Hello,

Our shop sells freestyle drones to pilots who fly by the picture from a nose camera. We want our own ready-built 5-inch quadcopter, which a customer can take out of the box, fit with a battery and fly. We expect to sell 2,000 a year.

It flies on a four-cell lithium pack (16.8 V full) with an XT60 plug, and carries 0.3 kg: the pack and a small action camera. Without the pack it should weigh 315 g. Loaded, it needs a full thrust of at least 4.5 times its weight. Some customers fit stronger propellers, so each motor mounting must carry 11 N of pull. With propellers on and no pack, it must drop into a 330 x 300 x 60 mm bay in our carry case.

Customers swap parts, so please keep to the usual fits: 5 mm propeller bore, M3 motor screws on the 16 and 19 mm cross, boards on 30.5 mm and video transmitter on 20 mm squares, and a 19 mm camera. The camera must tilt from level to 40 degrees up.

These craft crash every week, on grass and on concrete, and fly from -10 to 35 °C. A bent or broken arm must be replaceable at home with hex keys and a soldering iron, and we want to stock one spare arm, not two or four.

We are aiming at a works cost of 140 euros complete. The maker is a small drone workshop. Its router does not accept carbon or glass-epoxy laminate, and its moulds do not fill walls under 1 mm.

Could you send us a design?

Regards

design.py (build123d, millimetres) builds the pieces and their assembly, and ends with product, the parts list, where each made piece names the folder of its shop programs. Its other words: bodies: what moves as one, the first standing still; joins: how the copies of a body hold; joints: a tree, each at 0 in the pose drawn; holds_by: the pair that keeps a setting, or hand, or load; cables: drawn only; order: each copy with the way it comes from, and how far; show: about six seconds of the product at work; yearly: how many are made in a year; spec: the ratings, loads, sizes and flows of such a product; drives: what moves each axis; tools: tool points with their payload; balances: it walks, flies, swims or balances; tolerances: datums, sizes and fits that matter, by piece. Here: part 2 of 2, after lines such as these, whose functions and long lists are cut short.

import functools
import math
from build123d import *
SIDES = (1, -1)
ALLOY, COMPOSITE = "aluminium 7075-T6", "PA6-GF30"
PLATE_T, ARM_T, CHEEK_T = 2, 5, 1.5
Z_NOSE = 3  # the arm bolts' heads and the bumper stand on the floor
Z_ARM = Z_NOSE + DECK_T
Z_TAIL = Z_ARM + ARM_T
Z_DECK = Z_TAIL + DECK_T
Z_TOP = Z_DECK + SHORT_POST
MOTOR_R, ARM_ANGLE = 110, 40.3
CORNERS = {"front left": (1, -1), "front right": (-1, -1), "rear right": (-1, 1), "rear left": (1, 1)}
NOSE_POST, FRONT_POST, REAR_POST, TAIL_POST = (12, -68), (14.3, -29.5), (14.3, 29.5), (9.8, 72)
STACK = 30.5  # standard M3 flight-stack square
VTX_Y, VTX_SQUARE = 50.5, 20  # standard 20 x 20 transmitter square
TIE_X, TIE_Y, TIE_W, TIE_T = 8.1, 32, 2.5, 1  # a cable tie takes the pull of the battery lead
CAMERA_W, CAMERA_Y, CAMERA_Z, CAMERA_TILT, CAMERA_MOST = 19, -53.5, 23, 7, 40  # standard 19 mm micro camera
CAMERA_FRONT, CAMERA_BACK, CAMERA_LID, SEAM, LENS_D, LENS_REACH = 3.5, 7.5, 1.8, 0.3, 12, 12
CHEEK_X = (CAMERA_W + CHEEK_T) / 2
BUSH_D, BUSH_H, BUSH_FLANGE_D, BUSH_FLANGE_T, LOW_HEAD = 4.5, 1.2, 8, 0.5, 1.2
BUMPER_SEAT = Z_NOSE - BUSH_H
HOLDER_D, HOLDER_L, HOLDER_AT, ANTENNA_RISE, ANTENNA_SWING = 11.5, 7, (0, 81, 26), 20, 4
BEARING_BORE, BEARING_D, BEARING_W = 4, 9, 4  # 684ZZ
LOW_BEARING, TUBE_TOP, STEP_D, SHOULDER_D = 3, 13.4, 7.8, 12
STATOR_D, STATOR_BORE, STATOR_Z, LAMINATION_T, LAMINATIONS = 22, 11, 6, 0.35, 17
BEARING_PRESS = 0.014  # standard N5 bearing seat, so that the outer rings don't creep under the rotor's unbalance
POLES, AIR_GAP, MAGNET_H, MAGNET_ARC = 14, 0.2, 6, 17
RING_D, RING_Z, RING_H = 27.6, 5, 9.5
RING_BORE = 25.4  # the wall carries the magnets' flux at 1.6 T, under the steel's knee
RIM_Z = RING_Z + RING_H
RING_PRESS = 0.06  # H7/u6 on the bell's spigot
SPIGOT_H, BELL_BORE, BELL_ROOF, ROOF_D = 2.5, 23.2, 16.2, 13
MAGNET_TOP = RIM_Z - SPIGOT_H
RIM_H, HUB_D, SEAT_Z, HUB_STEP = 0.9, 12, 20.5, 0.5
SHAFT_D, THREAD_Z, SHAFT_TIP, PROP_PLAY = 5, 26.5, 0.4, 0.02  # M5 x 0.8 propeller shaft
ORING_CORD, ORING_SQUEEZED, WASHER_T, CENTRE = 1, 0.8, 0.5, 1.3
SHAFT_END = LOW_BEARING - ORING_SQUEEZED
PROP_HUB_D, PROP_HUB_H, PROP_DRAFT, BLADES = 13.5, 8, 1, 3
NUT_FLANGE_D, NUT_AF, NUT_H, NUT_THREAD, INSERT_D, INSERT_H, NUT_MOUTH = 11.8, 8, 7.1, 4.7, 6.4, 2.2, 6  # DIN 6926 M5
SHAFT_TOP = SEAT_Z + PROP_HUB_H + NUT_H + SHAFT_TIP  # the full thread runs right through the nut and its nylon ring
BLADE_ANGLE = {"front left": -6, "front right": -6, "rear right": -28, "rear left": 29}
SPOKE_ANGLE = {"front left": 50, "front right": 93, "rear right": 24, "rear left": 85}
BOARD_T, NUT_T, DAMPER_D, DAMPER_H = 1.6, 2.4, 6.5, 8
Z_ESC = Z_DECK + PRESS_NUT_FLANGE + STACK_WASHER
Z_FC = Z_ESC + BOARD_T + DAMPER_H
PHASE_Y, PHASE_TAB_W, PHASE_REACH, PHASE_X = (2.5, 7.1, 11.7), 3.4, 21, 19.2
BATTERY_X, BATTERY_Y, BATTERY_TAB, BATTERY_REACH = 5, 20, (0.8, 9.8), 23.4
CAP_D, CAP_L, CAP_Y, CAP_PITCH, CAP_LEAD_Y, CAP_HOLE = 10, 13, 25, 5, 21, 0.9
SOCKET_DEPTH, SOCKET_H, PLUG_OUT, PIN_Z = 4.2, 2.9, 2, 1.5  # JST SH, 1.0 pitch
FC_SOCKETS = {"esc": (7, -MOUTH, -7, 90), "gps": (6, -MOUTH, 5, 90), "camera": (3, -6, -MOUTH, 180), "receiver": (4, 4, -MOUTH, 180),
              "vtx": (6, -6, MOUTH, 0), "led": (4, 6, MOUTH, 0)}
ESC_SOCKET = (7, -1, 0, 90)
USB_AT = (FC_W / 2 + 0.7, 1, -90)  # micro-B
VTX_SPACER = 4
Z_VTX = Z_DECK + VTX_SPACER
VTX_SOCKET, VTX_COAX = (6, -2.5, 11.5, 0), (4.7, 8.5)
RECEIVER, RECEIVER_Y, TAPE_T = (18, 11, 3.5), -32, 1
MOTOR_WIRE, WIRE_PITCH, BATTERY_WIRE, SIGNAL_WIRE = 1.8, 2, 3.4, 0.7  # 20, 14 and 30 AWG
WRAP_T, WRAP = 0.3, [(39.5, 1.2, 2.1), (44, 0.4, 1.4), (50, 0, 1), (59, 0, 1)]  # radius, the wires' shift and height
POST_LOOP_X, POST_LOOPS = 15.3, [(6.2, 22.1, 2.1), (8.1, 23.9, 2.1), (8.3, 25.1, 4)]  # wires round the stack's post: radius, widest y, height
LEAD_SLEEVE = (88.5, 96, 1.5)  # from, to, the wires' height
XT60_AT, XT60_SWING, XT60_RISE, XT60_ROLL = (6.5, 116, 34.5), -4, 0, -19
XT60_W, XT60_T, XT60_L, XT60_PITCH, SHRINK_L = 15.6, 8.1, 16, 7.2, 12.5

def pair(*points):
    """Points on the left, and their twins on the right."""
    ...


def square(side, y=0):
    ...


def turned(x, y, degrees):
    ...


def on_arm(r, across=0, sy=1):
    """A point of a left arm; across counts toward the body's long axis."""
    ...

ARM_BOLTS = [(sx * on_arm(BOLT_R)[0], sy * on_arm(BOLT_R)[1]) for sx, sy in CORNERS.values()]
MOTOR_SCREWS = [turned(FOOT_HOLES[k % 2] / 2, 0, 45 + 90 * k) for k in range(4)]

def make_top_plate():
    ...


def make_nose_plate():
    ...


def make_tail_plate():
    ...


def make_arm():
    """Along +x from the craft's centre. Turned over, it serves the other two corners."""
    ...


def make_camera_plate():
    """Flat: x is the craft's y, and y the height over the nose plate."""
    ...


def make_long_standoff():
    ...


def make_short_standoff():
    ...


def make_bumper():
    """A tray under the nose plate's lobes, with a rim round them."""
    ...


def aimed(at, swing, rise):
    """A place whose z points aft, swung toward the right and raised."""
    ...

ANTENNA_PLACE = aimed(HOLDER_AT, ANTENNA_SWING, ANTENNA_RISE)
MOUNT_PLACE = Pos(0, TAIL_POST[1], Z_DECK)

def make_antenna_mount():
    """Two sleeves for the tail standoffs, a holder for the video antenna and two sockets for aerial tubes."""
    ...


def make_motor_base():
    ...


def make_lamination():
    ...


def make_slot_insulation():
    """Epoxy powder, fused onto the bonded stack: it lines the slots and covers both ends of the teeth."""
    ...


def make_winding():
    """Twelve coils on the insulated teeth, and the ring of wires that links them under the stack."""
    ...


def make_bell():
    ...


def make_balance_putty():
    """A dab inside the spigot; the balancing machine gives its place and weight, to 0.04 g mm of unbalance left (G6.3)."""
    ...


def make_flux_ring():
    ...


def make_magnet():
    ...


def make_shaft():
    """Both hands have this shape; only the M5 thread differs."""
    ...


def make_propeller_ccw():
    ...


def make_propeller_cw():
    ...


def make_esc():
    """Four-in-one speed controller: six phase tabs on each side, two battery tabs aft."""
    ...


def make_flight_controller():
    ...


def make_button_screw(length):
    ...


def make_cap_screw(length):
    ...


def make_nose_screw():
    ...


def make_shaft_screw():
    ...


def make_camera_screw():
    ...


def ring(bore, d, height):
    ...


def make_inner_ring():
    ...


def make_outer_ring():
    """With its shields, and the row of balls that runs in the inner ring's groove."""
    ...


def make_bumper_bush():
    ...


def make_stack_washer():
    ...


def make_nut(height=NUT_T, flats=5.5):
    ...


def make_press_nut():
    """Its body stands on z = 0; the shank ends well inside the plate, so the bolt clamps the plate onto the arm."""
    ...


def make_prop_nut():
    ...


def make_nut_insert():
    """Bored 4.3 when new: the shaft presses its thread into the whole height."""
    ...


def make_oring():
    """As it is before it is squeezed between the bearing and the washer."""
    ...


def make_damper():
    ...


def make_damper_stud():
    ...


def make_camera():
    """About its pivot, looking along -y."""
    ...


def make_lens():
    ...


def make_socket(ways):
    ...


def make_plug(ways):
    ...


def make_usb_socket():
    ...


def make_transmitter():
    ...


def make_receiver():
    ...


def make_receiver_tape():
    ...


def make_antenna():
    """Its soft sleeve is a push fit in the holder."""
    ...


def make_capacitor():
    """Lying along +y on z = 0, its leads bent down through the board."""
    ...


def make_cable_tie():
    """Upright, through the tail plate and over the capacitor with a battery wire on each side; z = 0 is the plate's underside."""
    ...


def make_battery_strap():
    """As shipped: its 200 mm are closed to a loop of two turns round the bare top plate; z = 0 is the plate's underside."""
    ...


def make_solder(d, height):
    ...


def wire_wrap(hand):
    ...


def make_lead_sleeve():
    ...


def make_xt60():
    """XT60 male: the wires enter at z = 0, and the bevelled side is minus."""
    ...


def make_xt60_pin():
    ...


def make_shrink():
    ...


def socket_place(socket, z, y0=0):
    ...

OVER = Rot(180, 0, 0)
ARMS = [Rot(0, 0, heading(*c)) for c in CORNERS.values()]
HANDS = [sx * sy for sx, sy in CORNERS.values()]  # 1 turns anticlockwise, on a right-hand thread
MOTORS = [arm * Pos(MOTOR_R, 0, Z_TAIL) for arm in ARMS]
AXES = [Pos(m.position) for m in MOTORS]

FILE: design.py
BELLS = [a * Rot(0, 0, SPOKE_ANGLE[n]) for a, n in zip(AXES, CORNERS)]
PROPS = [a * Pos(0, 0, SEAT_Z) * Rot(0, 0, BLADE_ANGLE[n]) for a, n in zip(AXES, CORNERS)]
CAMERA = Pos(0, CAMERA_Y, CAMERA_Z) * Rot(-CAMERA_TILT, 0, 0)
CAMERA_PLUG = CAMERA * Pos(0, CAMERA_BACK, 0)
ON_FC = {name: socket_place(s, Z_FC) for name, s in FC_SOCKETS.items()}
ON_ESC, ON_VTX = socket_place(ESC_SOCKET, Z_ESC), socket_place(VTX_SOCKET, Z_VTX, VTX_Y)
XT60 = aimed(XT60_AT, XT60_SWING, XT60_RISE) * Rot(0, 0, XT60_ROLL)
XT60_PINS = [XT60 * Pos(s * XT60_PITCH / 2, 0, 0) for s in (-1, 1)]  # plus, minus
PHASE_PADS = [(sx * PHASE_X, sy * y) for sx, sy in CORNERS.values() for y in reversed(PHASE_Y)]


def of_hand(places, hand):
    return [p for p, h in zip(places, HANDS) if h == hand]


if __name__ == "__main__":
    arm, cheek, long_post, short_post = make_arm(), make_camera_plate(), make_long_standoff(), make_short_standoff()
    base, lamination, winding, bell, flux_ring = make_motor_base(), make_lamination(), make_winding(), make_bell(), make_flux_ring()
    magnet, shaft, ccw, cw, prop_nut = make_magnet(), make_shaft(), make_propeller_ccw(), make_propeller_cw(), make_prop_nut()
    inner_ring, outer_ring, washer, oring = make_inner_ring(), make_outer_ring(), ring(2.7, 6, WASHER_T), make_oring()
    insulation, putty, nose_screw = make_slot_insulation(), make_balance_putty(), make_nose_screw()
    button = {length: make_button_screw(length) for length in (6, 8, 10)}
    arm_bolt, stack_screw, shaft_screw, camera_screw = make_cap_screw(10), make_cap_screw(16), make_shaft_screw(), make_camera_screw()
    nut, press_nut, insert, spacer = make_nut(), make_press_nut(), make_nut_insert(), make_nut(VTX_SPACER, 5)
    bush, stack_washer = make_bumper_bush(), make_stack_washer()
    damper, damper_insert, damper_stud = make_damper(), ring(3, 5, 4), make_damper_stud()
    socket, plug = ({ways: make(ways) for ways in (3, 4, 6, 7)} for make in (make_socket, make_plug))
    phase_solder, battery_solder, sleeve, pin, shrink = make_solder(2.8, 2.4), make_solder(4, 3.2), make_lead_sleeve(), make_xt60_pin(), make_shrink()
    wraps = {hand: wire_wrap(hand) for hand in SIDES}
    bearings = [m * Pos(0, 0, z) for m in MOTORS for z in (LOW_BEARING, TUBE_TOP - BEARING_W)]
    magnets = [b * Rot(0, 0, 360 * k / POLES) * Pos(0, 0, MAGNET_TOP - MAGNET_H) for b in BELLS for k in range(POLES)]
    assembly = Compound(children=[
        Pos(0, 0, Z_NOSE) * make_nose_plate(),  # Nose plate-1
        Pos(0, 0, Z_TAIL) * make_tail_plate(),  # Tail plate-1
        Pos(0, 0, Z_TOP) * make_top_plate(),  # Top plate-1
        *[a * (Pos(0, 0, Z_ARM) if h > 0 else Pos(0, 0, Z_TAIL) * OVER) * arm for a, h in zip(ARMS, HANDS)],  # Arm
        *[Pos(s * CHEEK_X - CHEEK_T / 2, 0, Z_ARM) * Plane.YZ.location * cheek for s in SIDES],  # Camera plate
        *[Pos(x, y, Z_ARM) * long_post for x, y in pair(NOSE_POST, FRONT_POST)],  # Long standoff
        *[Pos(x, y, Z_DECK) * short_post for x, y in pair(REAR_POST, TAIL_POST)],  # Short standoff
        Location() * make_bumper(),  # Bumper-1
        MOUNT_PLACE * make_antenna_mount(),  # Antenna mount-1
        *[Pos(x, y, Z_TOP + PLATE_T) * button[6] for x, y in pair(NOSE_POST, FRONT_POST, REAR_POST, TAIL_POST)],  # Top screw
        *[Pos(x, y, z) * OVER * button[6] for z, posts in ((Z_NOSE, [FRONT_POST]), (Z_TAIL, [REAR_POST, TAIL_POST])) for x, y in pair(*posts)],  # Post screw
        *[Pos(x, y, BUMPER_SEAT) * bush for x, y in pair(NOSE_POST)],  # Bumper bush
        *[Pos(x, y, BUMPER_SEAT - BUSH_FLANGE_T) * OVER * nose_screw for x, y in pair(NOSE_POST)],  # Nose screw
        *[Pos(x, y, Z_NOSE) * OVER * arm_bolt for x, y in ARM_BOLTS],  # Arm bolt
        *[Pos(x, y, Z_DECK) * press_nut for x, y in ARM_BOLTS + square(STACK)],  # Press nut
        *[Pos(x, y, Z_NOSE) * OVER * stack_screw for x, y in square(STACK)],  # Stack screw
        *[Pos(x, y, Z_ESC) * stack_washer for x, y in square(STACK)],  # Stack washer
        *[m * base for m in MOTORS],  # Motor base
        *[m * Pos(x, y, -ARM_T) * OVER * button[8] for m in MOTORS for x, y in MOTOR_SCREWS],  # Motor screw
        *[m * Pos(0, 0, STATOR_Z + k * LAMINATION_T) * lamination for m in MOTORS for k in range(LAMINATIONS)],  # Lamination
        *[m * Pos(0, 0, STATOR_Z) * insulation for m in MOTORS],  # Slot insulation
        *[m * Pos(0, 0, STATOR_Z) * winding for m in MOTORS],  # Stator winding
        *[b * outer_ring for b in bearings],  # Bearing outer ring
        *[b * inner_ring for b in bearings],  # Bearing inner ring
        *[b * bell for b in BELLS],  # Bell
        *[b * Pos(0, 0, RING_Z) * flux_ring for b in BELLS],  # Flux ring
        *[m * magnet for m in magnets],  # Magnet
        *[b * putty for b in BELLS],  # Balance putty
        *[a * shaft for a in of_hand(AXES, 1)],  # Shaft RH
        *[a * shaft for a in of_hand(AXES, -1)],  # Shaft LH
        *[a * Pos(0, 0, SHAFT_END + ORING_SQUEEZED / 2) * oring for a in AXES],  # Preload ring
        *[a * Pos(0, 0, SHAFT_END - WASHER_T) * washer for a in AXES],  # Shaft washer
        *[a * Pos(0, 0, SHAFT_END - WASHER_T) * OVER * shaft_screw for a in AXES],  # Shaft screw
        *[p * ccw for p in of_hand(PROPS, 1)],  # Propeller CCW
        *[p * cw for p in of_hand(PROPS, -1)],  # Propeller CW
        *[p * Pos(0, 0, PROP_HUB_H) * prop_nut for p in of_hand(PROPS, 1)],  # Prop nut RH
        *[p * Pos(0, 0, PROP_HUB_H) * prop_nut for p in of_hand(PROPS, -1)],  # Prop nut LH
        *[p * Pos(0, 0, PROP_HUB_H + NUT_THREAD) * insert for p in of_hand(PROPS, 1)],  # Nut insert RH
        *[p * Pos(0, 0, PROP_HUB_H + NUT_THREAD) * insert for p in of_hand(PROPS, -1)],  # Nut insert LH
        *[a * Pos(0, 0, Z_TAIL) * sleeve for a in ARMS],  # Lead sleeve
        *[a * Pos(0, 0, Z_ARM) * wraps[1] for a in of_hand(ARMS, 1)],  # Wire wrap A
        *[a * Pos(0, 0, Z_ARM) * wraps[-1] for a in of_hand(ARMS, -1)],  # Wire wrap B
        Pos(0, 0, Z_ESC) * make_esc(),  # ESC board-1
        Pos(0, CAP_Y, Z_DECK) * make_capacitor(),  # Capacitor-1
        Pos(0, TIE_Y, Z_TAIL) * make_cable_tie(),  # Cable tie-1
        Pos(0, 0, Z_TOP) * make_battery_strap(),  # Battery strap-1
        *[Pos(x, y, Z_ESC + BOARD_T) * phase_solder for x, y in PHASE_PADS],  # Phase joint
        *[Pos(s * BATTERY_X, BATTERY_Y, Z_ESC + BOARD_T) * battery_solder for s in (-1, 1)],  # Battery joint
        *[Pos(x, y, Z_ESC + BOARD_T) * damper for x, y in square(STACK)],  # Damper
        *[Pos(x, y, Z_ESC + BOARD_T) * damper_insert for x, y in square(STACK)],  # Damper insert
        *[Pos(x, y, Z_FC) * damper_stud for x, y in square(STACK)],  # Damper stud
        Pos(0, 0, Z_FC) * make_flight_controller(),  # Flight controller-1
        *[Pos(x, y, z + BOARD_T) * nut for z, at in ((Z_FC, square(STACK)), (Z_VTX, square(VTX_SQUARE, VTX_Y))) for x, y in at],  # Nylon nut
        Pos(*USB_AT[:2], Z_FC + BOARD_T) * Rot(0, 0, USB_AT[2]) * make_usb_socket(),  # USB socket-1
        *[place * socket[7] for place in (ON_FC["esc"], ON_ESC)],  # Link socket
        *[place * plug[7] for place in (ON_FC["esc"], ON_ESC)],  # Link plug
        *[place * socket[6] for place in (ON_FC["vtx"], ON_VTX, ON_FC["gps"])],  # Six way socket
        *[place * plug[6] for place in (ON_FC["vtx"], ON_VTX)],  # Video plug
        *[ON_FC[name] * socket[4] for name in ("receiver", "led")],  # Four way socket
        ON_FC["receiver"] * plug[4],  # Receiver plug-1
        ON_FC["camera"] * socket[3],  # Camera socket-1
        *[place * plug[3] for place in (ON_FC["camera"], CAMERA_PLUG)],  # Camera plug
        CAMERA * make_camera(),  # Camera-1
        CAMERA * Pos(0, 1.8 - LENS_REACH, 0) * Rot(90, 0, 0) * make_lens(),  # Lens-1
        *[CAMERA * Pos(s * (CAMERA_W / 2 + CHEEK_T), 0, 0) * Rot(0, s * 90, 0) * camera_screw for s in SIDES],  # Camera screw
        Pos(0, VTX_Y, Z_VTX) * make_transmitter(),  # Video transmitter-1
        *[Pos(x, y, Z_DECK) * spacer for x, y in square(VTX_SQUARE, VTX_Y)],  # Transmitter spacer
        *[Pos(x, y, Z_TAIL) * OVER * button[10] for x, y in square(VTX_SQUARE, VTX_Y)],  # Transmitter screw
        ANTENNA_PLACE * make_antenna(),  # Antenna-1
        Pos(0, RECEIVER_Y, Z_ARM) * make_receiver_tape(),  # Receiver tape-1
        Pos(0, RECEIVER_Y, Z_ARM + TAPE_T) * make_receiver(),  # Receiver-1
        XT60 * make_xt60(),  # Battery plug-1
        *[place * pin for place in XT60_PINS],  # Battery pin
        XT60_PINS[0] * shrink,  # Red sleeve-1
        XT60_PINS[1] * shrink,  # Black sleeve-1
    ])


# ================================================================ product
def copies(name, count, first=1):
    return [f"{name}-{k}" for k in range(first, first + count)]


def thread(male, d, pitch, start, end):
    return {"male": male, "d": d, "pitch": pitch, "from": list(start), "to": list(end)}


def made(folder, material, finish, **more):
    return {"folder": folder, "material": material, "finish": finish, **more}


def bought(name, finish, material=None, grams=None, **more):
    return {"bought": name, "finish": finish, **({"material": material} if material else {}), **({"grams": grams} if grams else {}), **more}


def rotor(k):
    """The copies of motor k (0 to 3) that carry their hand in their name."""
    n, right = HANDS[:k + 1].count(HANDS[k]), HANDS[k] > 0
    hand, spin, wrap = ("RH", "CCW", "A") if right else ("LH", "CW", "B")
    return f"Shaft {hand}-{n}", f"Propeller {spin}-{n}", [f"Prop nut {hand}-{n}", f"Nut insert {hand}-{n}"], f"Wire wrap {wrap}-{n}"


def put(names, way=(0, 0, 1), travel=40):
    return {"put": [names] if isinstance(names, str) else names, "from": list(way), "travel": travel}


def screwed_on(post, from_below):
    return put(post), put(from_below, (0, 0, -1), 14)


def way_of(place, local=(0, 1, 0)):
    return list((place * Pos(local)).position - place.position)


def wire(d, colour, points, last_body="frame"):
    through = [["frame", list(at), list(Vector(way).normalized())] for at, way in points]
    through[-1][0] = last_body
    return {"d": d, "finish": f"{colour} rubber", "through": through}


def contact(place, ways, k, out=1):
    """Where core k leaves (out = 1) or enters (out = -1) the plug at that place, and its direction."""
    return tuple((place * Pos(k - (ways - 1) / 2, PLUG_OUT, PIN_Z)).position), [out * v for v in way_of(place)]


def motor_wire(corner, k):
    """From the winding along the arm, behind the stack's corner post and out to its tab."""
    across = (k - 1) * WIRE_PITCH

    def along(r, shift, z, swerve=0, climb=0):
        return (*on_arm(r, across + shift), Z_TAIL + z), (*on_arm(-1, swerve), climb)

    top, pad = Z_ESC + BOARD_T, PHASE_Y[2 - k]
    (near, near_shift, near_z), _, (flat, _, flat_z), (far, _, _) = WRAP
    points = [along(MOTOR_R - 8.2, 0, 4.3, 0, -1), along(MOTOR_R - 14.5, 0, LEAD_SLEEVE[2]), along(LEAD_SLEEVE[0], 0, LEAD_SLEEVE[2]),
              along(far + 15, 0, flat_z), along(flat + 2, 0, flat_z), along(near, near_shift, near_z, 0.22, 0.33)]
    radius, behind, lift = POST_LOOPS[k]
    ahead = pad + radius if k else behind - radius
    for angle, y, z, climb in ((90, behind - radius, lift - 0.4, 0.12), (135, behind - radius, lift, 0.03), (180, (behind - radius + ahead) / 2, lift, 0),
                               (225, ahead, (2 * lift + 2.1) / 3, (2.1 - lift) / 8), (270, ahead, 2.1, (2 - lift) / 8)):
        dx, dy = turned(radius, 0, angle)
        points.append(((POST_LOOP_X + dx, y + dy, top + z), (*turned(0, 1, angle), climb)))
    points.append(((PHASE_X - 0.5, pad, top + 1.5), (1, 0, -0.2)) if k else ((PHASE_X - 0.5, pad - 1, top + 1.9), (1, 0.66, -0.1)))
    sx, sy = corner
    return wire(MOTOR_WIRE, "black", [[(sx * x, sy * y, z) for x, y, z in point] for point in points])


def battery_wire(k, colour, bends):
    s, top = (-1, 1)[k], Z_ESC + BOARD_T
    tied = [((s * (TIE_X - (TIE_T + BATTERY_WIRE) / 2), y, Z_DECK + CAP_D - BATTERY_WIRE / 2), (0, 1, 0)) for y in (CAP_Y + 2.5, TIE_Y + TIE_W / 4)]
    entry = [(tuple((XT60_PINS[k] * Pos(0, 0, z)).position), way_of(XT60, (0, 0, 1))) for z in (-SHRINK_L, 0)]
    return wire(BATTERY_WIRE, colour, [((s * BATTERY_X, BATTERY_Y, top + 1.8), (s * 0.25, 1, 0.8)), *tied, *bends, *entry])


def link_wire(k, colour):
    y = FC_SOCKETS["esc"][2] + k - 3
    return wire(SIGNAL_WIRE, colour, [contact(ON_FC["esc"], 7, k), ((-23.2, y + 4, 24), (0, 1, -0.9)), ((-19.3, y + 11, 21.4), (1, 0.6, 0)),
                                      ((-12, y + 10, 21.3), (1, -0.5, 0)), contact(ON_ESC, 7, k, -1)])


def video_wire(k, colour):
    x = k - 2.5
    return wire(SIGNAL_WIRE, colour, [contact(ON_FC["vtx"], 6, k), ((x - 8.3, 34, 27.3), (0, 1, 0)), ((x - 7, 50, 26.7), (0.15, 1, 0)), ((x - 4, 63.5, 25.3), (0.1, 1, -0.1)),
                                      ((x - 3, 67.6, 21.7), (0.1, 0, -1)), contact(ON_VTX, 6, k, -1)])


def camera_wire(k, colour):
    """It hangs in a loop, which leaves the camera its whole tilt."""
    return wire(SIGNAL_WIRE, colour, [contact(ON_FC["camera"], 3, k), ((-5 - k, -25, 20), (0, -0.15, -1)), ((-4.5 - k, -31, 12.5), (0.2, -1, 0)),
                                      ((-1.5 - k, -37.5, 17), (0.3, -0.4, 1)), contact(CAMERA_PLUG, 3, 2 - k, -1)], "camera")


def receiver_wire(k, colour):
    x = 1.5 - k
    return wire(SIGNAL_WIRE, colour, [contact(ON_FC["receiver"], 4, k), ((x + 4, -25.5, 21), (-0.1, -0.2, -1)), ((x - 2, RECEIVER_Y + 2, Z_ARM + TAPE_T + RECEIVER[2]), (-0.2, 0, -1))])


CARBON, BLACK_STEEL, BLACK, IVORY, LEMON = "#2b2b2b plastic", "blackened steel", "#222222 plastic", "#e6dfc8 plastic", "#ecf000 clear plastic"
ANODISED = "#2b2b2b anodised aluminium"
DAMPER, MICRO_CAMERA, XT60_MALE = "rubber vibration damper M3 male-female 6.5 x 8", "FPV micro camera 19 x 19, 5 V 0.6 W", "XT60 male plug 60 A"
LOCK_NUT, LOCKED = "flanged nylon-insert lock nut M5", "with thread lock"
# The shafts and nuts marked LH have left-hand threads, so that every nut tightens against its rotor's spin
SHAFT_THREAD = [thread(True, SHAFT_D, 0.8, (0, 0, SHAFT_TOP), (0, 0, THREAD_Z))]
INSERT_THREAD = [thread(False, SHAFT_D, 0.8, (0, 0, 0), (0, 0, INSERT_H))]
pieces = {
    "Nose plate": made("nose_plate", ALLOY, ANODISED),
    "Tail plate": made("tail_plate", ALLOY, ANODISED),
    "Top plate": made("top_plate", COMPOSITE, CARBON),
    "Arm": made("arm", ALLOY, ANODISED),
    "Camera plate": made("camera_plate", COMPOSITE, CARBON),
    "Long standoff": made("long_standoff", "aluminium 6061-T6", "#303032 anodised aluminium"),
    "Short standoff": made("short_standoff", "aluminium 6061-T6", "#303032 anodised aluminium"),
    "Bumper": made("bumper", "TPU", BLACK),
    "Antenna mount": made("antenna_mount", "PA12", BLACK),
    "Motor base": made("motor_base", "aluminium 7075-T6", "#2a8fd0 anodised aluminium"),
    "Lamination": made("lamination", "electrical steel M270-35A", "steel"),
    "Bell": made("bell", "aluminium 7075-T6", "#1fa0b4 anodised aluminium"),
    "Flux ring": made("flux_ring", "mild steel S235", "#2c2c30 zinc steel"),
    "Shaft RH": made("shaft_rh", "stainless steel 420", "stainless steel", threads=SHAFT_THREAD),
    "Shaft LH": made("shaft_lh", "stainless steel 420", "stainless steel", threads=SHAFT_THREAD),
    "Propeller CCW": made("propeller_ccw", "PC", LEMON),
    "Propeller CW": made("propeller_cw", "PC", LEMON),
    "ESC board": made("esc_board", "FR4", "black plastic"),
    "Flight controller": made("flight_controller", "FR4", "black plastic"),
    "Top screw": bought(f"ISO7380 M3x6 {LOCKED}", BLACK_STEEL),
    "Post screw": bought(f"ISO7380 M3x6 {LOCKED}", BLACK_STEEL),
    "Nose screw": bought(f"ultra-low-head socket screw M3x8 {LOCKED}", BLACK_STEEL, "steel", 0.68, threads=[thread(True, 3, 0.5, (0, 0, 0), (0, 0, -8))]),
    "Motor screw": bought(f"ISO7380 M3x8 {LOCKED}", BLACK_STEEL),
    "Transmitter screw": bought("nylon button-head screw M3x10", BLACK, "PA6", 0.11, threads=[thread(True, 3, 0.5, (0, 0, 0), (0, 0, -10))]),
    "Arm bolt": bought(f"ISO4762 M3x10 {LOCKED}", BLACK_STEEL),
    "Stack screw": bought(f"ISO4762 M3x16 {LOCKED}", BLACK_STEEL),
    "Shaft screw": bought(f"ISO7380 M2.5x4 {LOCKED}", BLACK_STEEL),
    "Camera screw": bought("ISO7045 M2x4 with nylon patch", "zinc steel"),  # fitted dry: the patch can be set again, and does the camera's case no harm
    "Stack washer": bought("nylon shoulder washer M3, 6 x 1.5, collar 4 x 1.5", BLACK, "PA6", 0.04),
    "Bumper bush": bought("flanged brass bush 3.2 x 4.5 x 1.2, flange 8 x 0.5", "brass", "brass", 0.26),
    "Cable tie": bought("cable tie 2.5 x 100", BLACK, "PA6", 0.2),
    "Battery strap": bought("hook-and-loop strap 20 x 200", "#262626 fabric", "fabric", 3),
    "Shaft washer": bought("ISO7089 M2.5", "brass"),
    "Preload ring": bought("ORING 4x1", "black rubber"),
    "Bearing outer ring": bought("BEARING 684", "steel"),
    "Bearing inner ring": bought("BEARING 684", "steel"),
    "Press nut": bought("CLINCH M3", BLACK_STEEL),
    "Nylon nut": bought("nylon hexagon nut M3", BLACK, "PA6", 0.06, threads=[thread(False, 3, 0.5, (0, 0, 0), (0, 0, NUT_T))]),  # its tight thread locks it
    "Prop nut RH": bought(LOCK_NUT, "zinc steel", "steel", 1.8, threads=[thread(False, SHAFT_D, 0.8, (0, 0, 0), (0, 0, NUT_THREAD))]),
    "Prop nut LH": bought(f"{LOCK_NUT} left-hand", BLACK_STEEL, "steel", 1.8, threads=[thread(False, SHAFT_D, 0.8, (0, 0, 0), (0, 0, NUT_THREAD))]),
    "Nut insert RH": bought(LOCK_NUT, "#3d9bd6 plastic", "PA6", 0.03, threads=INSERT_THREAD),
    "Nut insert LH": bought(f"{LOCK_NUT} left-hand", "#3d9bd6 plastic", "PA6", 0.03, threads=INSERT_THREAD),

    "Stator winding": bought("enamelled copper wire, wound for a 2206 brushless motor 2300 rpm/V 16.8 V 30 A", "copper", "copper", 5),
    "Slot insulation": bought("insulating epoxy resin powder, class F", "#3f8f5a plastic", "epoxy resin", 0.19),
    "Magnet": bought("neodymium arc magnet N52SH 6 x 3.5 x 1.5", "nickel", "neodymium", 0.24),
    "Balance putty": bought("two-part epoxy resin balancing putty", "#2f6fd0 plastic", "epoxy resin", 0.015),
    "Lead sleeve": bought("heat-shrink sleeve 6 mm", BLACK, "rubber", 0.07),
    "Wire wrap A": bought("cloth tape 19 mm", "#262626 fabric", "fabric", 0.2),
    "Wire wrap B": bought("cloth tape 19 mm", "#262626 fabric", "fabric", 0.2),
    "Capacitor": bought("low-ESR electrolytic capacitor 470 uF 25 V, 10 x 13", BLACK, "aluminium", 1.6),
    "Phase joint": bought("solder Sn99.3Cu0.7", "tin", "tin", 0.07),
    "Battery joint": bought("solder Sn99.3Cu0.7", "tin", "tin", 0.2),
    "Damper": bought(DAMPER, "black rubber", "rubber", 0.2),
    "Damper insert": bought(DAMPER, "zinc steel", "steel", 0.35, threads=[thread(False, 3, 0.5, (0, 0, 0), (0, 0, 4))]),
    "Damper stud": bought(DAMPER, "zinc steel", "steel", 0.4, threads=[thread(True, 3, 0.5, (0, 0, 0), (0, 0, 5))]),
    "USB socket": bought("USB micro-B socket", "stainless steel", "steel", 0.25),
    "Link socket": bought("JST SH socket SM07B-SRSS-TB", IVORY, "PA6", 0.12),
    "Six way socket": bought("JST SH socket SM06B-SRSS-TB", IVORY, "PA6", 0.11),
    "Four way socket": bought("JST SH socket SM04B-SRSS-TB", IVORY, "PA6", 0.08),
    "Camera socket": bought("JST SH socket SM03B-SRSS-TB", IVORY, "PA6", 0.07),
    "Link plug": bought("JST SH plug SHR-07V-S", "white plastic", "PA6", 0.1),
    "Video plug": bought("JST SH plug SHR-06V-S", "white plastic", "PA6", 0.09),
    "Receiver plug": bought("JST SH plug SHR-04V-S", "white plastic", "PA6", 0.06),
    "Camera plug": bought("JST SH plug SHR-03V-S", "white plastic", "PA6", 0.05),
    "Camera": bought(MICRO_CAMERA, BLACK, "ABS", 6, threads=[thread(False, 2, 0.4, (s * CAMERA_W / 2, 0, 0), (s * (CAMERA_W / 2 - 3.5), 0, 0)) for s in SIDES]),
    "Lens": bought(MICRO_CAMERA, "#39404a glass", "glass", 0.2),
    "Video transmitter": bought("5.8 GHz video transmitter 600 mW, 7 to 26 V, 20 x 20", "#26292a plastic", "FR4", 5),
    "Transmitter spacer": bought("nylon spacer nut M3 x 4", BLACK, "PA6", 0.07, threads=[thread(False, 3, 0.5, (0, 0, 0), (0, 0, VTX_SPACER))]),
    "Antenna": bought("5.8 GHz dipole antenna in a rubber sleeve, with U.FL lead", BLACK, "rubber", 1.2),
    "Receiver": bought("2.4 GHz radio receiver in heat-shrink, 5 V 0.5 W", BLACK, "FR4", 1.2),
    "Receiver tape": bought("double-sided foam tape 1 mm", "#444444 plastic", "foam", 0.05),
    "Battery plug": bought(XT60_MALE, "#f2c84b plastic", "PA6", 1.2),
    "Battery pin": bought(XT60_MALE, "gold", "brass", 1.2),
    "Red sleeve": bought("heat-shrink sleeve 5 mm, red", "#d9483b plastic", "rubber", 0.1),
    "Black sleeve": bought("heat-shrink sleeve 5 mm, black", BLACK, "rubber", 0.1),
}

bodies = {"frame": ["Nose plate-1"], "camera": ["Camera-1", "Lens-1", "Camera plug-2", *copies("Camera screw", 2)]}
joints, drives, joins, motor_steps = [], [], [], []
for k, corner in enumerate(CORNERS):
    n, (shaft_copy, prop_copy, lock_nut, wrap_copy) = k + 1, rotor(k)
    sheets, poles = copies("Lamination", LAMINATIONS, k * LAMINATIONS + 1), copies("Magnet", POLES, k * POLES + 1)
    outers, inners = copies("Bearing outer ring", 2, 2 * k + 1), copies("Bearing inner ring", 2, 2 * k + 1)
    coat_copy, putty_copy = f"Slot insulation-{n}", f"Balance putty-{n}"
    retainer = [f"Preload ring-{n}", f"Shaft washer-{n}", f"Shaft screw-{n}"]
    bodies[f"{corner} rotor"] = [f"Bell-{n}", f"Flux ring-{n}", putty_copy, shaft_copy, prop_copy, *lock_nut, *poles, *inners, *retainer]
    joints.append({"name": corner, "type": "hinge", "on": "frame", "moves": f"{corner} rotor", "at": list(AXES[k].position + Vector(0, 0, RING_Z + RING_H / 2)), "axis": [0, 0, HANDS[k]]})
    # 4.15 mN m an ampere: 20 A steady; 30 A in a burst, for 21,500 rpm and 8.8 N of thrust at a standstill, or 26,000 rpm in fast flight
    drives.append({"joint": corner, "by": [f"Stator winding-{n}", f"Flux ring-{n}"], "rated": 0.083, "peak": 0.125, "speed": 26000 * 6})
    joins += [[shaft_copy, f"Bell-{n}", "press"], [f"Flux ring-{n}", f"Bell-{n}", "press"], [putty_copy, f"Bell-{n}", "glue"],
              [coat_copy, sheets[0], "glue"], [coat_copy, sheets[-1], "glue"], [f"Stator winding-{n}", coat_copy, "tie"],
              [wrap_copy, f"Arm-{n}", "glue"], *([pole, f"Flux ring-{n}", "glue"] for pole in poles),
              *([sheet, under, "glue"] for sheet, under in zip(sheets[1:], sheets)), *([sheet, f"Motor base-{n}", "glue"] for sheet in sheets),
              *([outer, f"Motor base-{n}", "press"] for outer in outers)]  # a light press against the step; the shaft slides through the inner rings by hand
    motor_steps += [
        {"group": f"bell {n}", "steps": [{"put": [f"Bell-{n}"]}, put(shaft_copy, (0, 0, -1), 25), put(f"Flux ring-{n}", (0, 0, -1), 15),
                                        *(put(pole, (0, 0, -1), 12) for pole in poles), {"put": [putty_copy], "in_place": "poured"}]},  # then spun again, to check the balance
        {"group": f"stator {n}", "steps": [{"put": [sheets[0]]}, *(put(sheet, travel=10) for sheet in sheets[1:]),  # onto a mandrel that has the tube's flat
                                          {"put": [coat_copy], "in_place": "poured"}, {"put": [f"Stator winding-{n}"], "in_place": "wound"}]},
        {"group": f"motor {n}", "steps": [{"put": [f"Motor base-{n}"]}, put(f"@stator {n}", travel=12),
                                         put([outers[0], inners[0]], (0, 0, -1), 10), put([outers[1], inners[1]], travel=10), put(f"@bell {n}", travel=20),
                                         *(put(part, (0, 0, -1), 10) for part in retainer)]},
        put(f"@motor {n}"), put(copies("Motor screw", 4, 4 * k + 1), (0, 0, -1), 12)]

ON_BOARD = ["USB socket-1", "Link socket-1", "Six way socket-1", "Six way socket-3", "Four way socket-1", "Four way socket-2", "Camera socket-1"]
PLUGS = [("Link plug-1", "Link socket-1", ON_FC["esc"]), ("Link plug-2", "Link socket-2", ON_ESC), ("Video plug-1", "Six way socket-1", ON_FC["vtx"]),
         ("Video plug-2", "Six way socket-2", ON_VTX), ("Receiver plug-1", "Four way socket-1", ON_FC["receiver"]),
         ("Camera plug-1", "Camera socket-1", ON_FC["camera"]), ("Camera plug-2", "Camera-1", CAMERA_PLUG)]
plug_in = {name: put(name, way_of(place), 4) for name, _, place in PLUGS}
SOLDER = copies("Phase joint", 12) + copies("Battery joint", 2)
joins += [*([part, "Flight controller-1", "solder"] for part in ON_BOARD), *([part, "ESC board-1", "solder"] for part in ["Link socket-2", "Capacitor-1", *SOLDER]),
          ["Six way socket-2", "Video transmitter-1", "solder"],  # the transmitter is sold with it
          ["Antenna-1", "Antenna mount-1", "press"], *([name, "Bumper-1", "press"] for name in copies("Bumper bush", 2)), ["Cable tie-1", "Tail plate-1", "tie"],
          ["Battery strap-1", "Top plate-1", "tie"],
          *([name, "Tail plate-1", "press"] for name in copies("Press nut", 8)), ["Receiver tape-1", "Nose plate-1", "glue"], ["Receiver-1", "Receiver tape-1", "glue"],
          *([name, into, "press"] for name, into, _ in PLUGS),  # friction locks, pulled by hand
          ["Red sleeve-1", "Battery pin-1", "crimp"], ["Black sleeve-1", "Battery pin-2", "crimp"]]  # shrunk on with hot air

BELOW = (0, 0, -1)
order = [
    {"put": ["Nose plate-1"]}, put("Arm-1"),
    {"group": "tail deck", "steps": [{"put": ["Tail plate-1"]}, put(copies("Press nut", 8))]},
    put("@tail deck"), put(["Arm bolt-1", "Stack screw-1"], BELOW, 20),
    # Each further arm slides in between the decks until its root meets its neighbour's; all eight bolts are tightened last.
    *(step for n in (2, 3, 4) for step in (put(f"Arm-{n}", way_of(ARMS[n - 1], (1, 0, 0))), put([f"Arm bolt-{n}", f"Stack screw-{n}"], BELOW, 20))),
    *(step for n in range(1, 5) for step in screwed_on(f"Short standoff-{n}", f"Post screw-{n + 2}")),
    *(step for n in range(1, 5) for step in screwed_on(f"Transmitter spacer-{n}", f"Transmitter screw-{n}")),
    put(copies("Stack washer", 4)), put("Antenna mount-1"),
    {"group": "bumper", "steps": [{"put": ["Bumper-1"]}, put(copies("Bumper bush", 2), BELOW, 6)]},
    put("@bumper", BELOW, 10),
    *(step for n, name in enumerate(copies("Nose screw", 2) + copies("Post screw", 2), 1) for step in screwed_on(f"Long standoff-{n}", name)),
    *motor_steps,
    {"put": copies("Lead sleeve", 4), "in_place": "threaded"},
    {"group": "speed controller", "steps": [{"put": ["ESC board-1"]}, put("Link socket-2"), put("Capacitor-1")]},
    put("@speed controller"),
    {"group": "battery lead", "steps": [{"put": ["Battery plug-1", *copies("Battery pin", 2)]}, put(["Red sleeve-1", "Black sleeve-1"], way_of(XT60, (0, 0, -1)), 10)]},
    put("@battery lead"), put(SOLDER, travel=5), {"put": ["Cable tie-1"], "in_place": "tied"}, plug_in["Link plug-2"],
    *(put([f"Damper-{n}", f"Damper insert-{n}", f"Damper stud-{n}"]) for n in range(1, 5)),  # after soldering, so that the iron has room
    {"group": "controller", "steps": [{"put": ["Flight controller-1"]}, put(ON_BOARD)]},
    put("@controller"), put(copies("Nylon nut", 4)),
    {"group": "transmitter", "steps": [{"put": ["Video transmitter-1"]}, put("Six way socket-2")]},
    put("@transmitter"), put(copies("Nylon nut", 4, 5)),
    put("Receiver tape-1"), put("Receiver-1"),
    *(plug_in[name] for name in ("Link plug-1", "Video plug-1", "Video plug-2", "Receiver plug-1", "Camera plug-1")),
    {"group": "camera", "steps": [{"put": ["Camera-1", "Lens-1"]}, plug_in["Camera plug-2"],
                                  *(put(f"{name}-{n}", (s, 0, 0), 8) for n, s in enumerate(SIDES, 1) for name in ("Camera plate", "Camera screw"))]},
    put("@camera"),
    put("Antenna-1", way_of(ANTENNA_PLACE, (0, 0, 1)), 12),
    {"put": [rotor(k)[3] for k in range(4)], "in_place": "wound"},
    {"group": "top deck", "steps": [{"put": ["Top plate-1"]}, put("Battery strap-1", (0, 1, 0), 90)]},
    put("@top deck"), put(copies("Top screw", 8)),
    put([rotor(k)[1] for k in range(4)]), *(put(rotor(k)[2]) for k in range(4)),
]

# Rails and what they feed
#   Battery, 4 cells, 14.8 V (16.8 V full), about 25 A in flight and 120 A in a burst: XT60 plug and two 14 AWG wires to the ESC's aft tabs,
#     with 470 uF and an 18 V suppressor diode across them.
#     Each motor: three 20 AWG wires from its own three-phase bridge on the ESC, 20 A steady and 30 A peak; position from back-EMF, braking electrical.
#     The flight controller reads the pack's current at the ESC's shunts, and its throttle limit holds the four together to 120 A for 3 s and
#     to 50 A after that, which plug and copper bear; each bridge's processor also throttles back when its own sensor finds the board too hot.
#     Flight controller: link cable (battery, ground, current signal, four throttle signals), 1 A.
#     Video transmitter: video lead (battery, two grounds, video, control), 0.3 A; the way of its own 5 V output stays empty; its antenna on a U.FL lead.
#   10 V, 0.1 A, from a regulator on the ESC: the four gate drivers, and through them the 24 gates, 10 ohms each; the ESC's 3.3 V regulator.
#   5 V, 1 A, from the flight controller's step-down converter: camera (5 V, ground, video); the spare six-way socket, on a way that the video lead leaves empty.
#   4.5 V, through one diode from 5 V and another from USB, which so feeds nothing else: receiver (supply, ground, two serial lines); the spare four-way
#     socket for lamps and buzzer, on the same ways as the receiver's; the controller's 3.3 V regulator. An ESD array guards the USB lines at their socket.
#     A transistor switches the buzzer's return, 30 mA, with a diode across its coil.
#   3.3 V from a regulator on each board: processors, gyro and current amplifier.
#   Stop: disarming or a lost radio link shuts all four bridges; the XT60 plug is the only hard cut.
#   Such craft carry no fuse, which would drop them in flight.
COLOURS = ["#2f6fd0", "#38b8a0", "white", "#e8d23a", "#38b8a0", "black", "#d9483b"]
cables = [
    *(motor_wire(corner, k) for corner in CORNERS.values() for k in range(3)),
    battery_wire(0, "#d9483b", [((-1, 54, 29.1), (0.15, 1, 0.45)), ((-1.7, 70, 31.7), (-0.05, 1, 0.08)), ((-1.2, 84, 34.7), (0.15, 1, 0.12))]),
    battery_wire(1, "black", [((4, 54, 29.1), (-0.1, 1, 0.45)), ((1.8, 70, 31.7), (-0.05, 1, 0.08)), ((3.2, 84, 35.3), (0.2, 1, 0.15))]),
    *(link_wire(k, colour) for k, colour in enumerate(COLOURS)),
    *(video_wire(k, colour) for k, colour in enumerate(["black", None, "#2f6fd0", "#38b8a0", "black", "#d9483b"]) if colour),
    *(camera_wire(k, colour) for k, colour in enumerate(["#e8d23a", "black", "#d9483b"])),
    *(receiver_wire(k, colour) for k, colour in enumerate(["#2f6fd0", "#e8d23a", "black", "#d9483b"])),
    wire(1.1, "black", [((VTX_COAX[0], VTX_Y + VTX_COAX[1] + 1.2, Z_VTX + BOARD_T + 1.5), (0, 1, 0.1)), ((3, 68, 20.8), (-0.4, 1, 0.4)),
                        (tuple((ANTENNA_PLACE * Pos(0, 0, -HOLDER_L)).position), way_of(ANTENNA_PLACE, (0, 0, 1)))]),
]

product = {
    "name": "5-inch FPV freestyle quadcopter",
    "yearly": 2000,
    "pieces": pieces,
    "bodies": bodies,
    "joins": joins,
    "joints": [*joints, {"name": "camera tilt", "type": "hinge", "on": "frame", "moves": "camera", "at": [0, CAMERA_Y, CAMERA_Z], "axis": [-1, 0, 0],
                         "range": [-CAMERA_TILT, CAMERA_MOST - CAMERA_TILT], "holds_by": ["Camera screw-1", "Camera plate-1"]}],
    "drives": drives,
    "tools": [{"on": "Top plate-1", "at": [0, 0, Z_TOP + PLATE_T], "payload_kg": 0.3}],  # battery and action camera
    "balances": True,
    "tolerances": {"Motor base": {"features": [{"at": [(BEARING_D - BEARING_PRESS) / 2, 0, z + BEARING_W / 2], "size": "H5"} for z in (LOW_BEARING, TUBE_TOP - BEARING_W)]},
                   "Bell": {"features": [{"at": [(RING_BORE + RING_PRESS) / 2, 0, RIM_Z - SPIGOT_H / 2], "size": "h6"}]},
                   "Flux ring": {"features": [{"at": [RING_BORE / 2, 0, RING_H / 2], "size": "H7"}]}},
    "cables": cables,
    "order": order,
    "show": [{"move": {"camera tilt": 25}, "seconds": 1},
             {"move": {corner: 360 for corner in CORNERS}, "seconds": 1.5},
             {"move": {corner: 2520 for corner in CORNERS}, "seconds": 3, "steady": True},
             {"move": {"camera tilt": 0}, "seconds": 0.7}],
    "spec": {"grams": 315, "volts": 16.8,
             "loads": [{"on": f"Motor base-{k + 1}", "newtons": 11, "way": [0, 0, 1], "at": list(AXES[k].position)} for k in range(4)]},
}
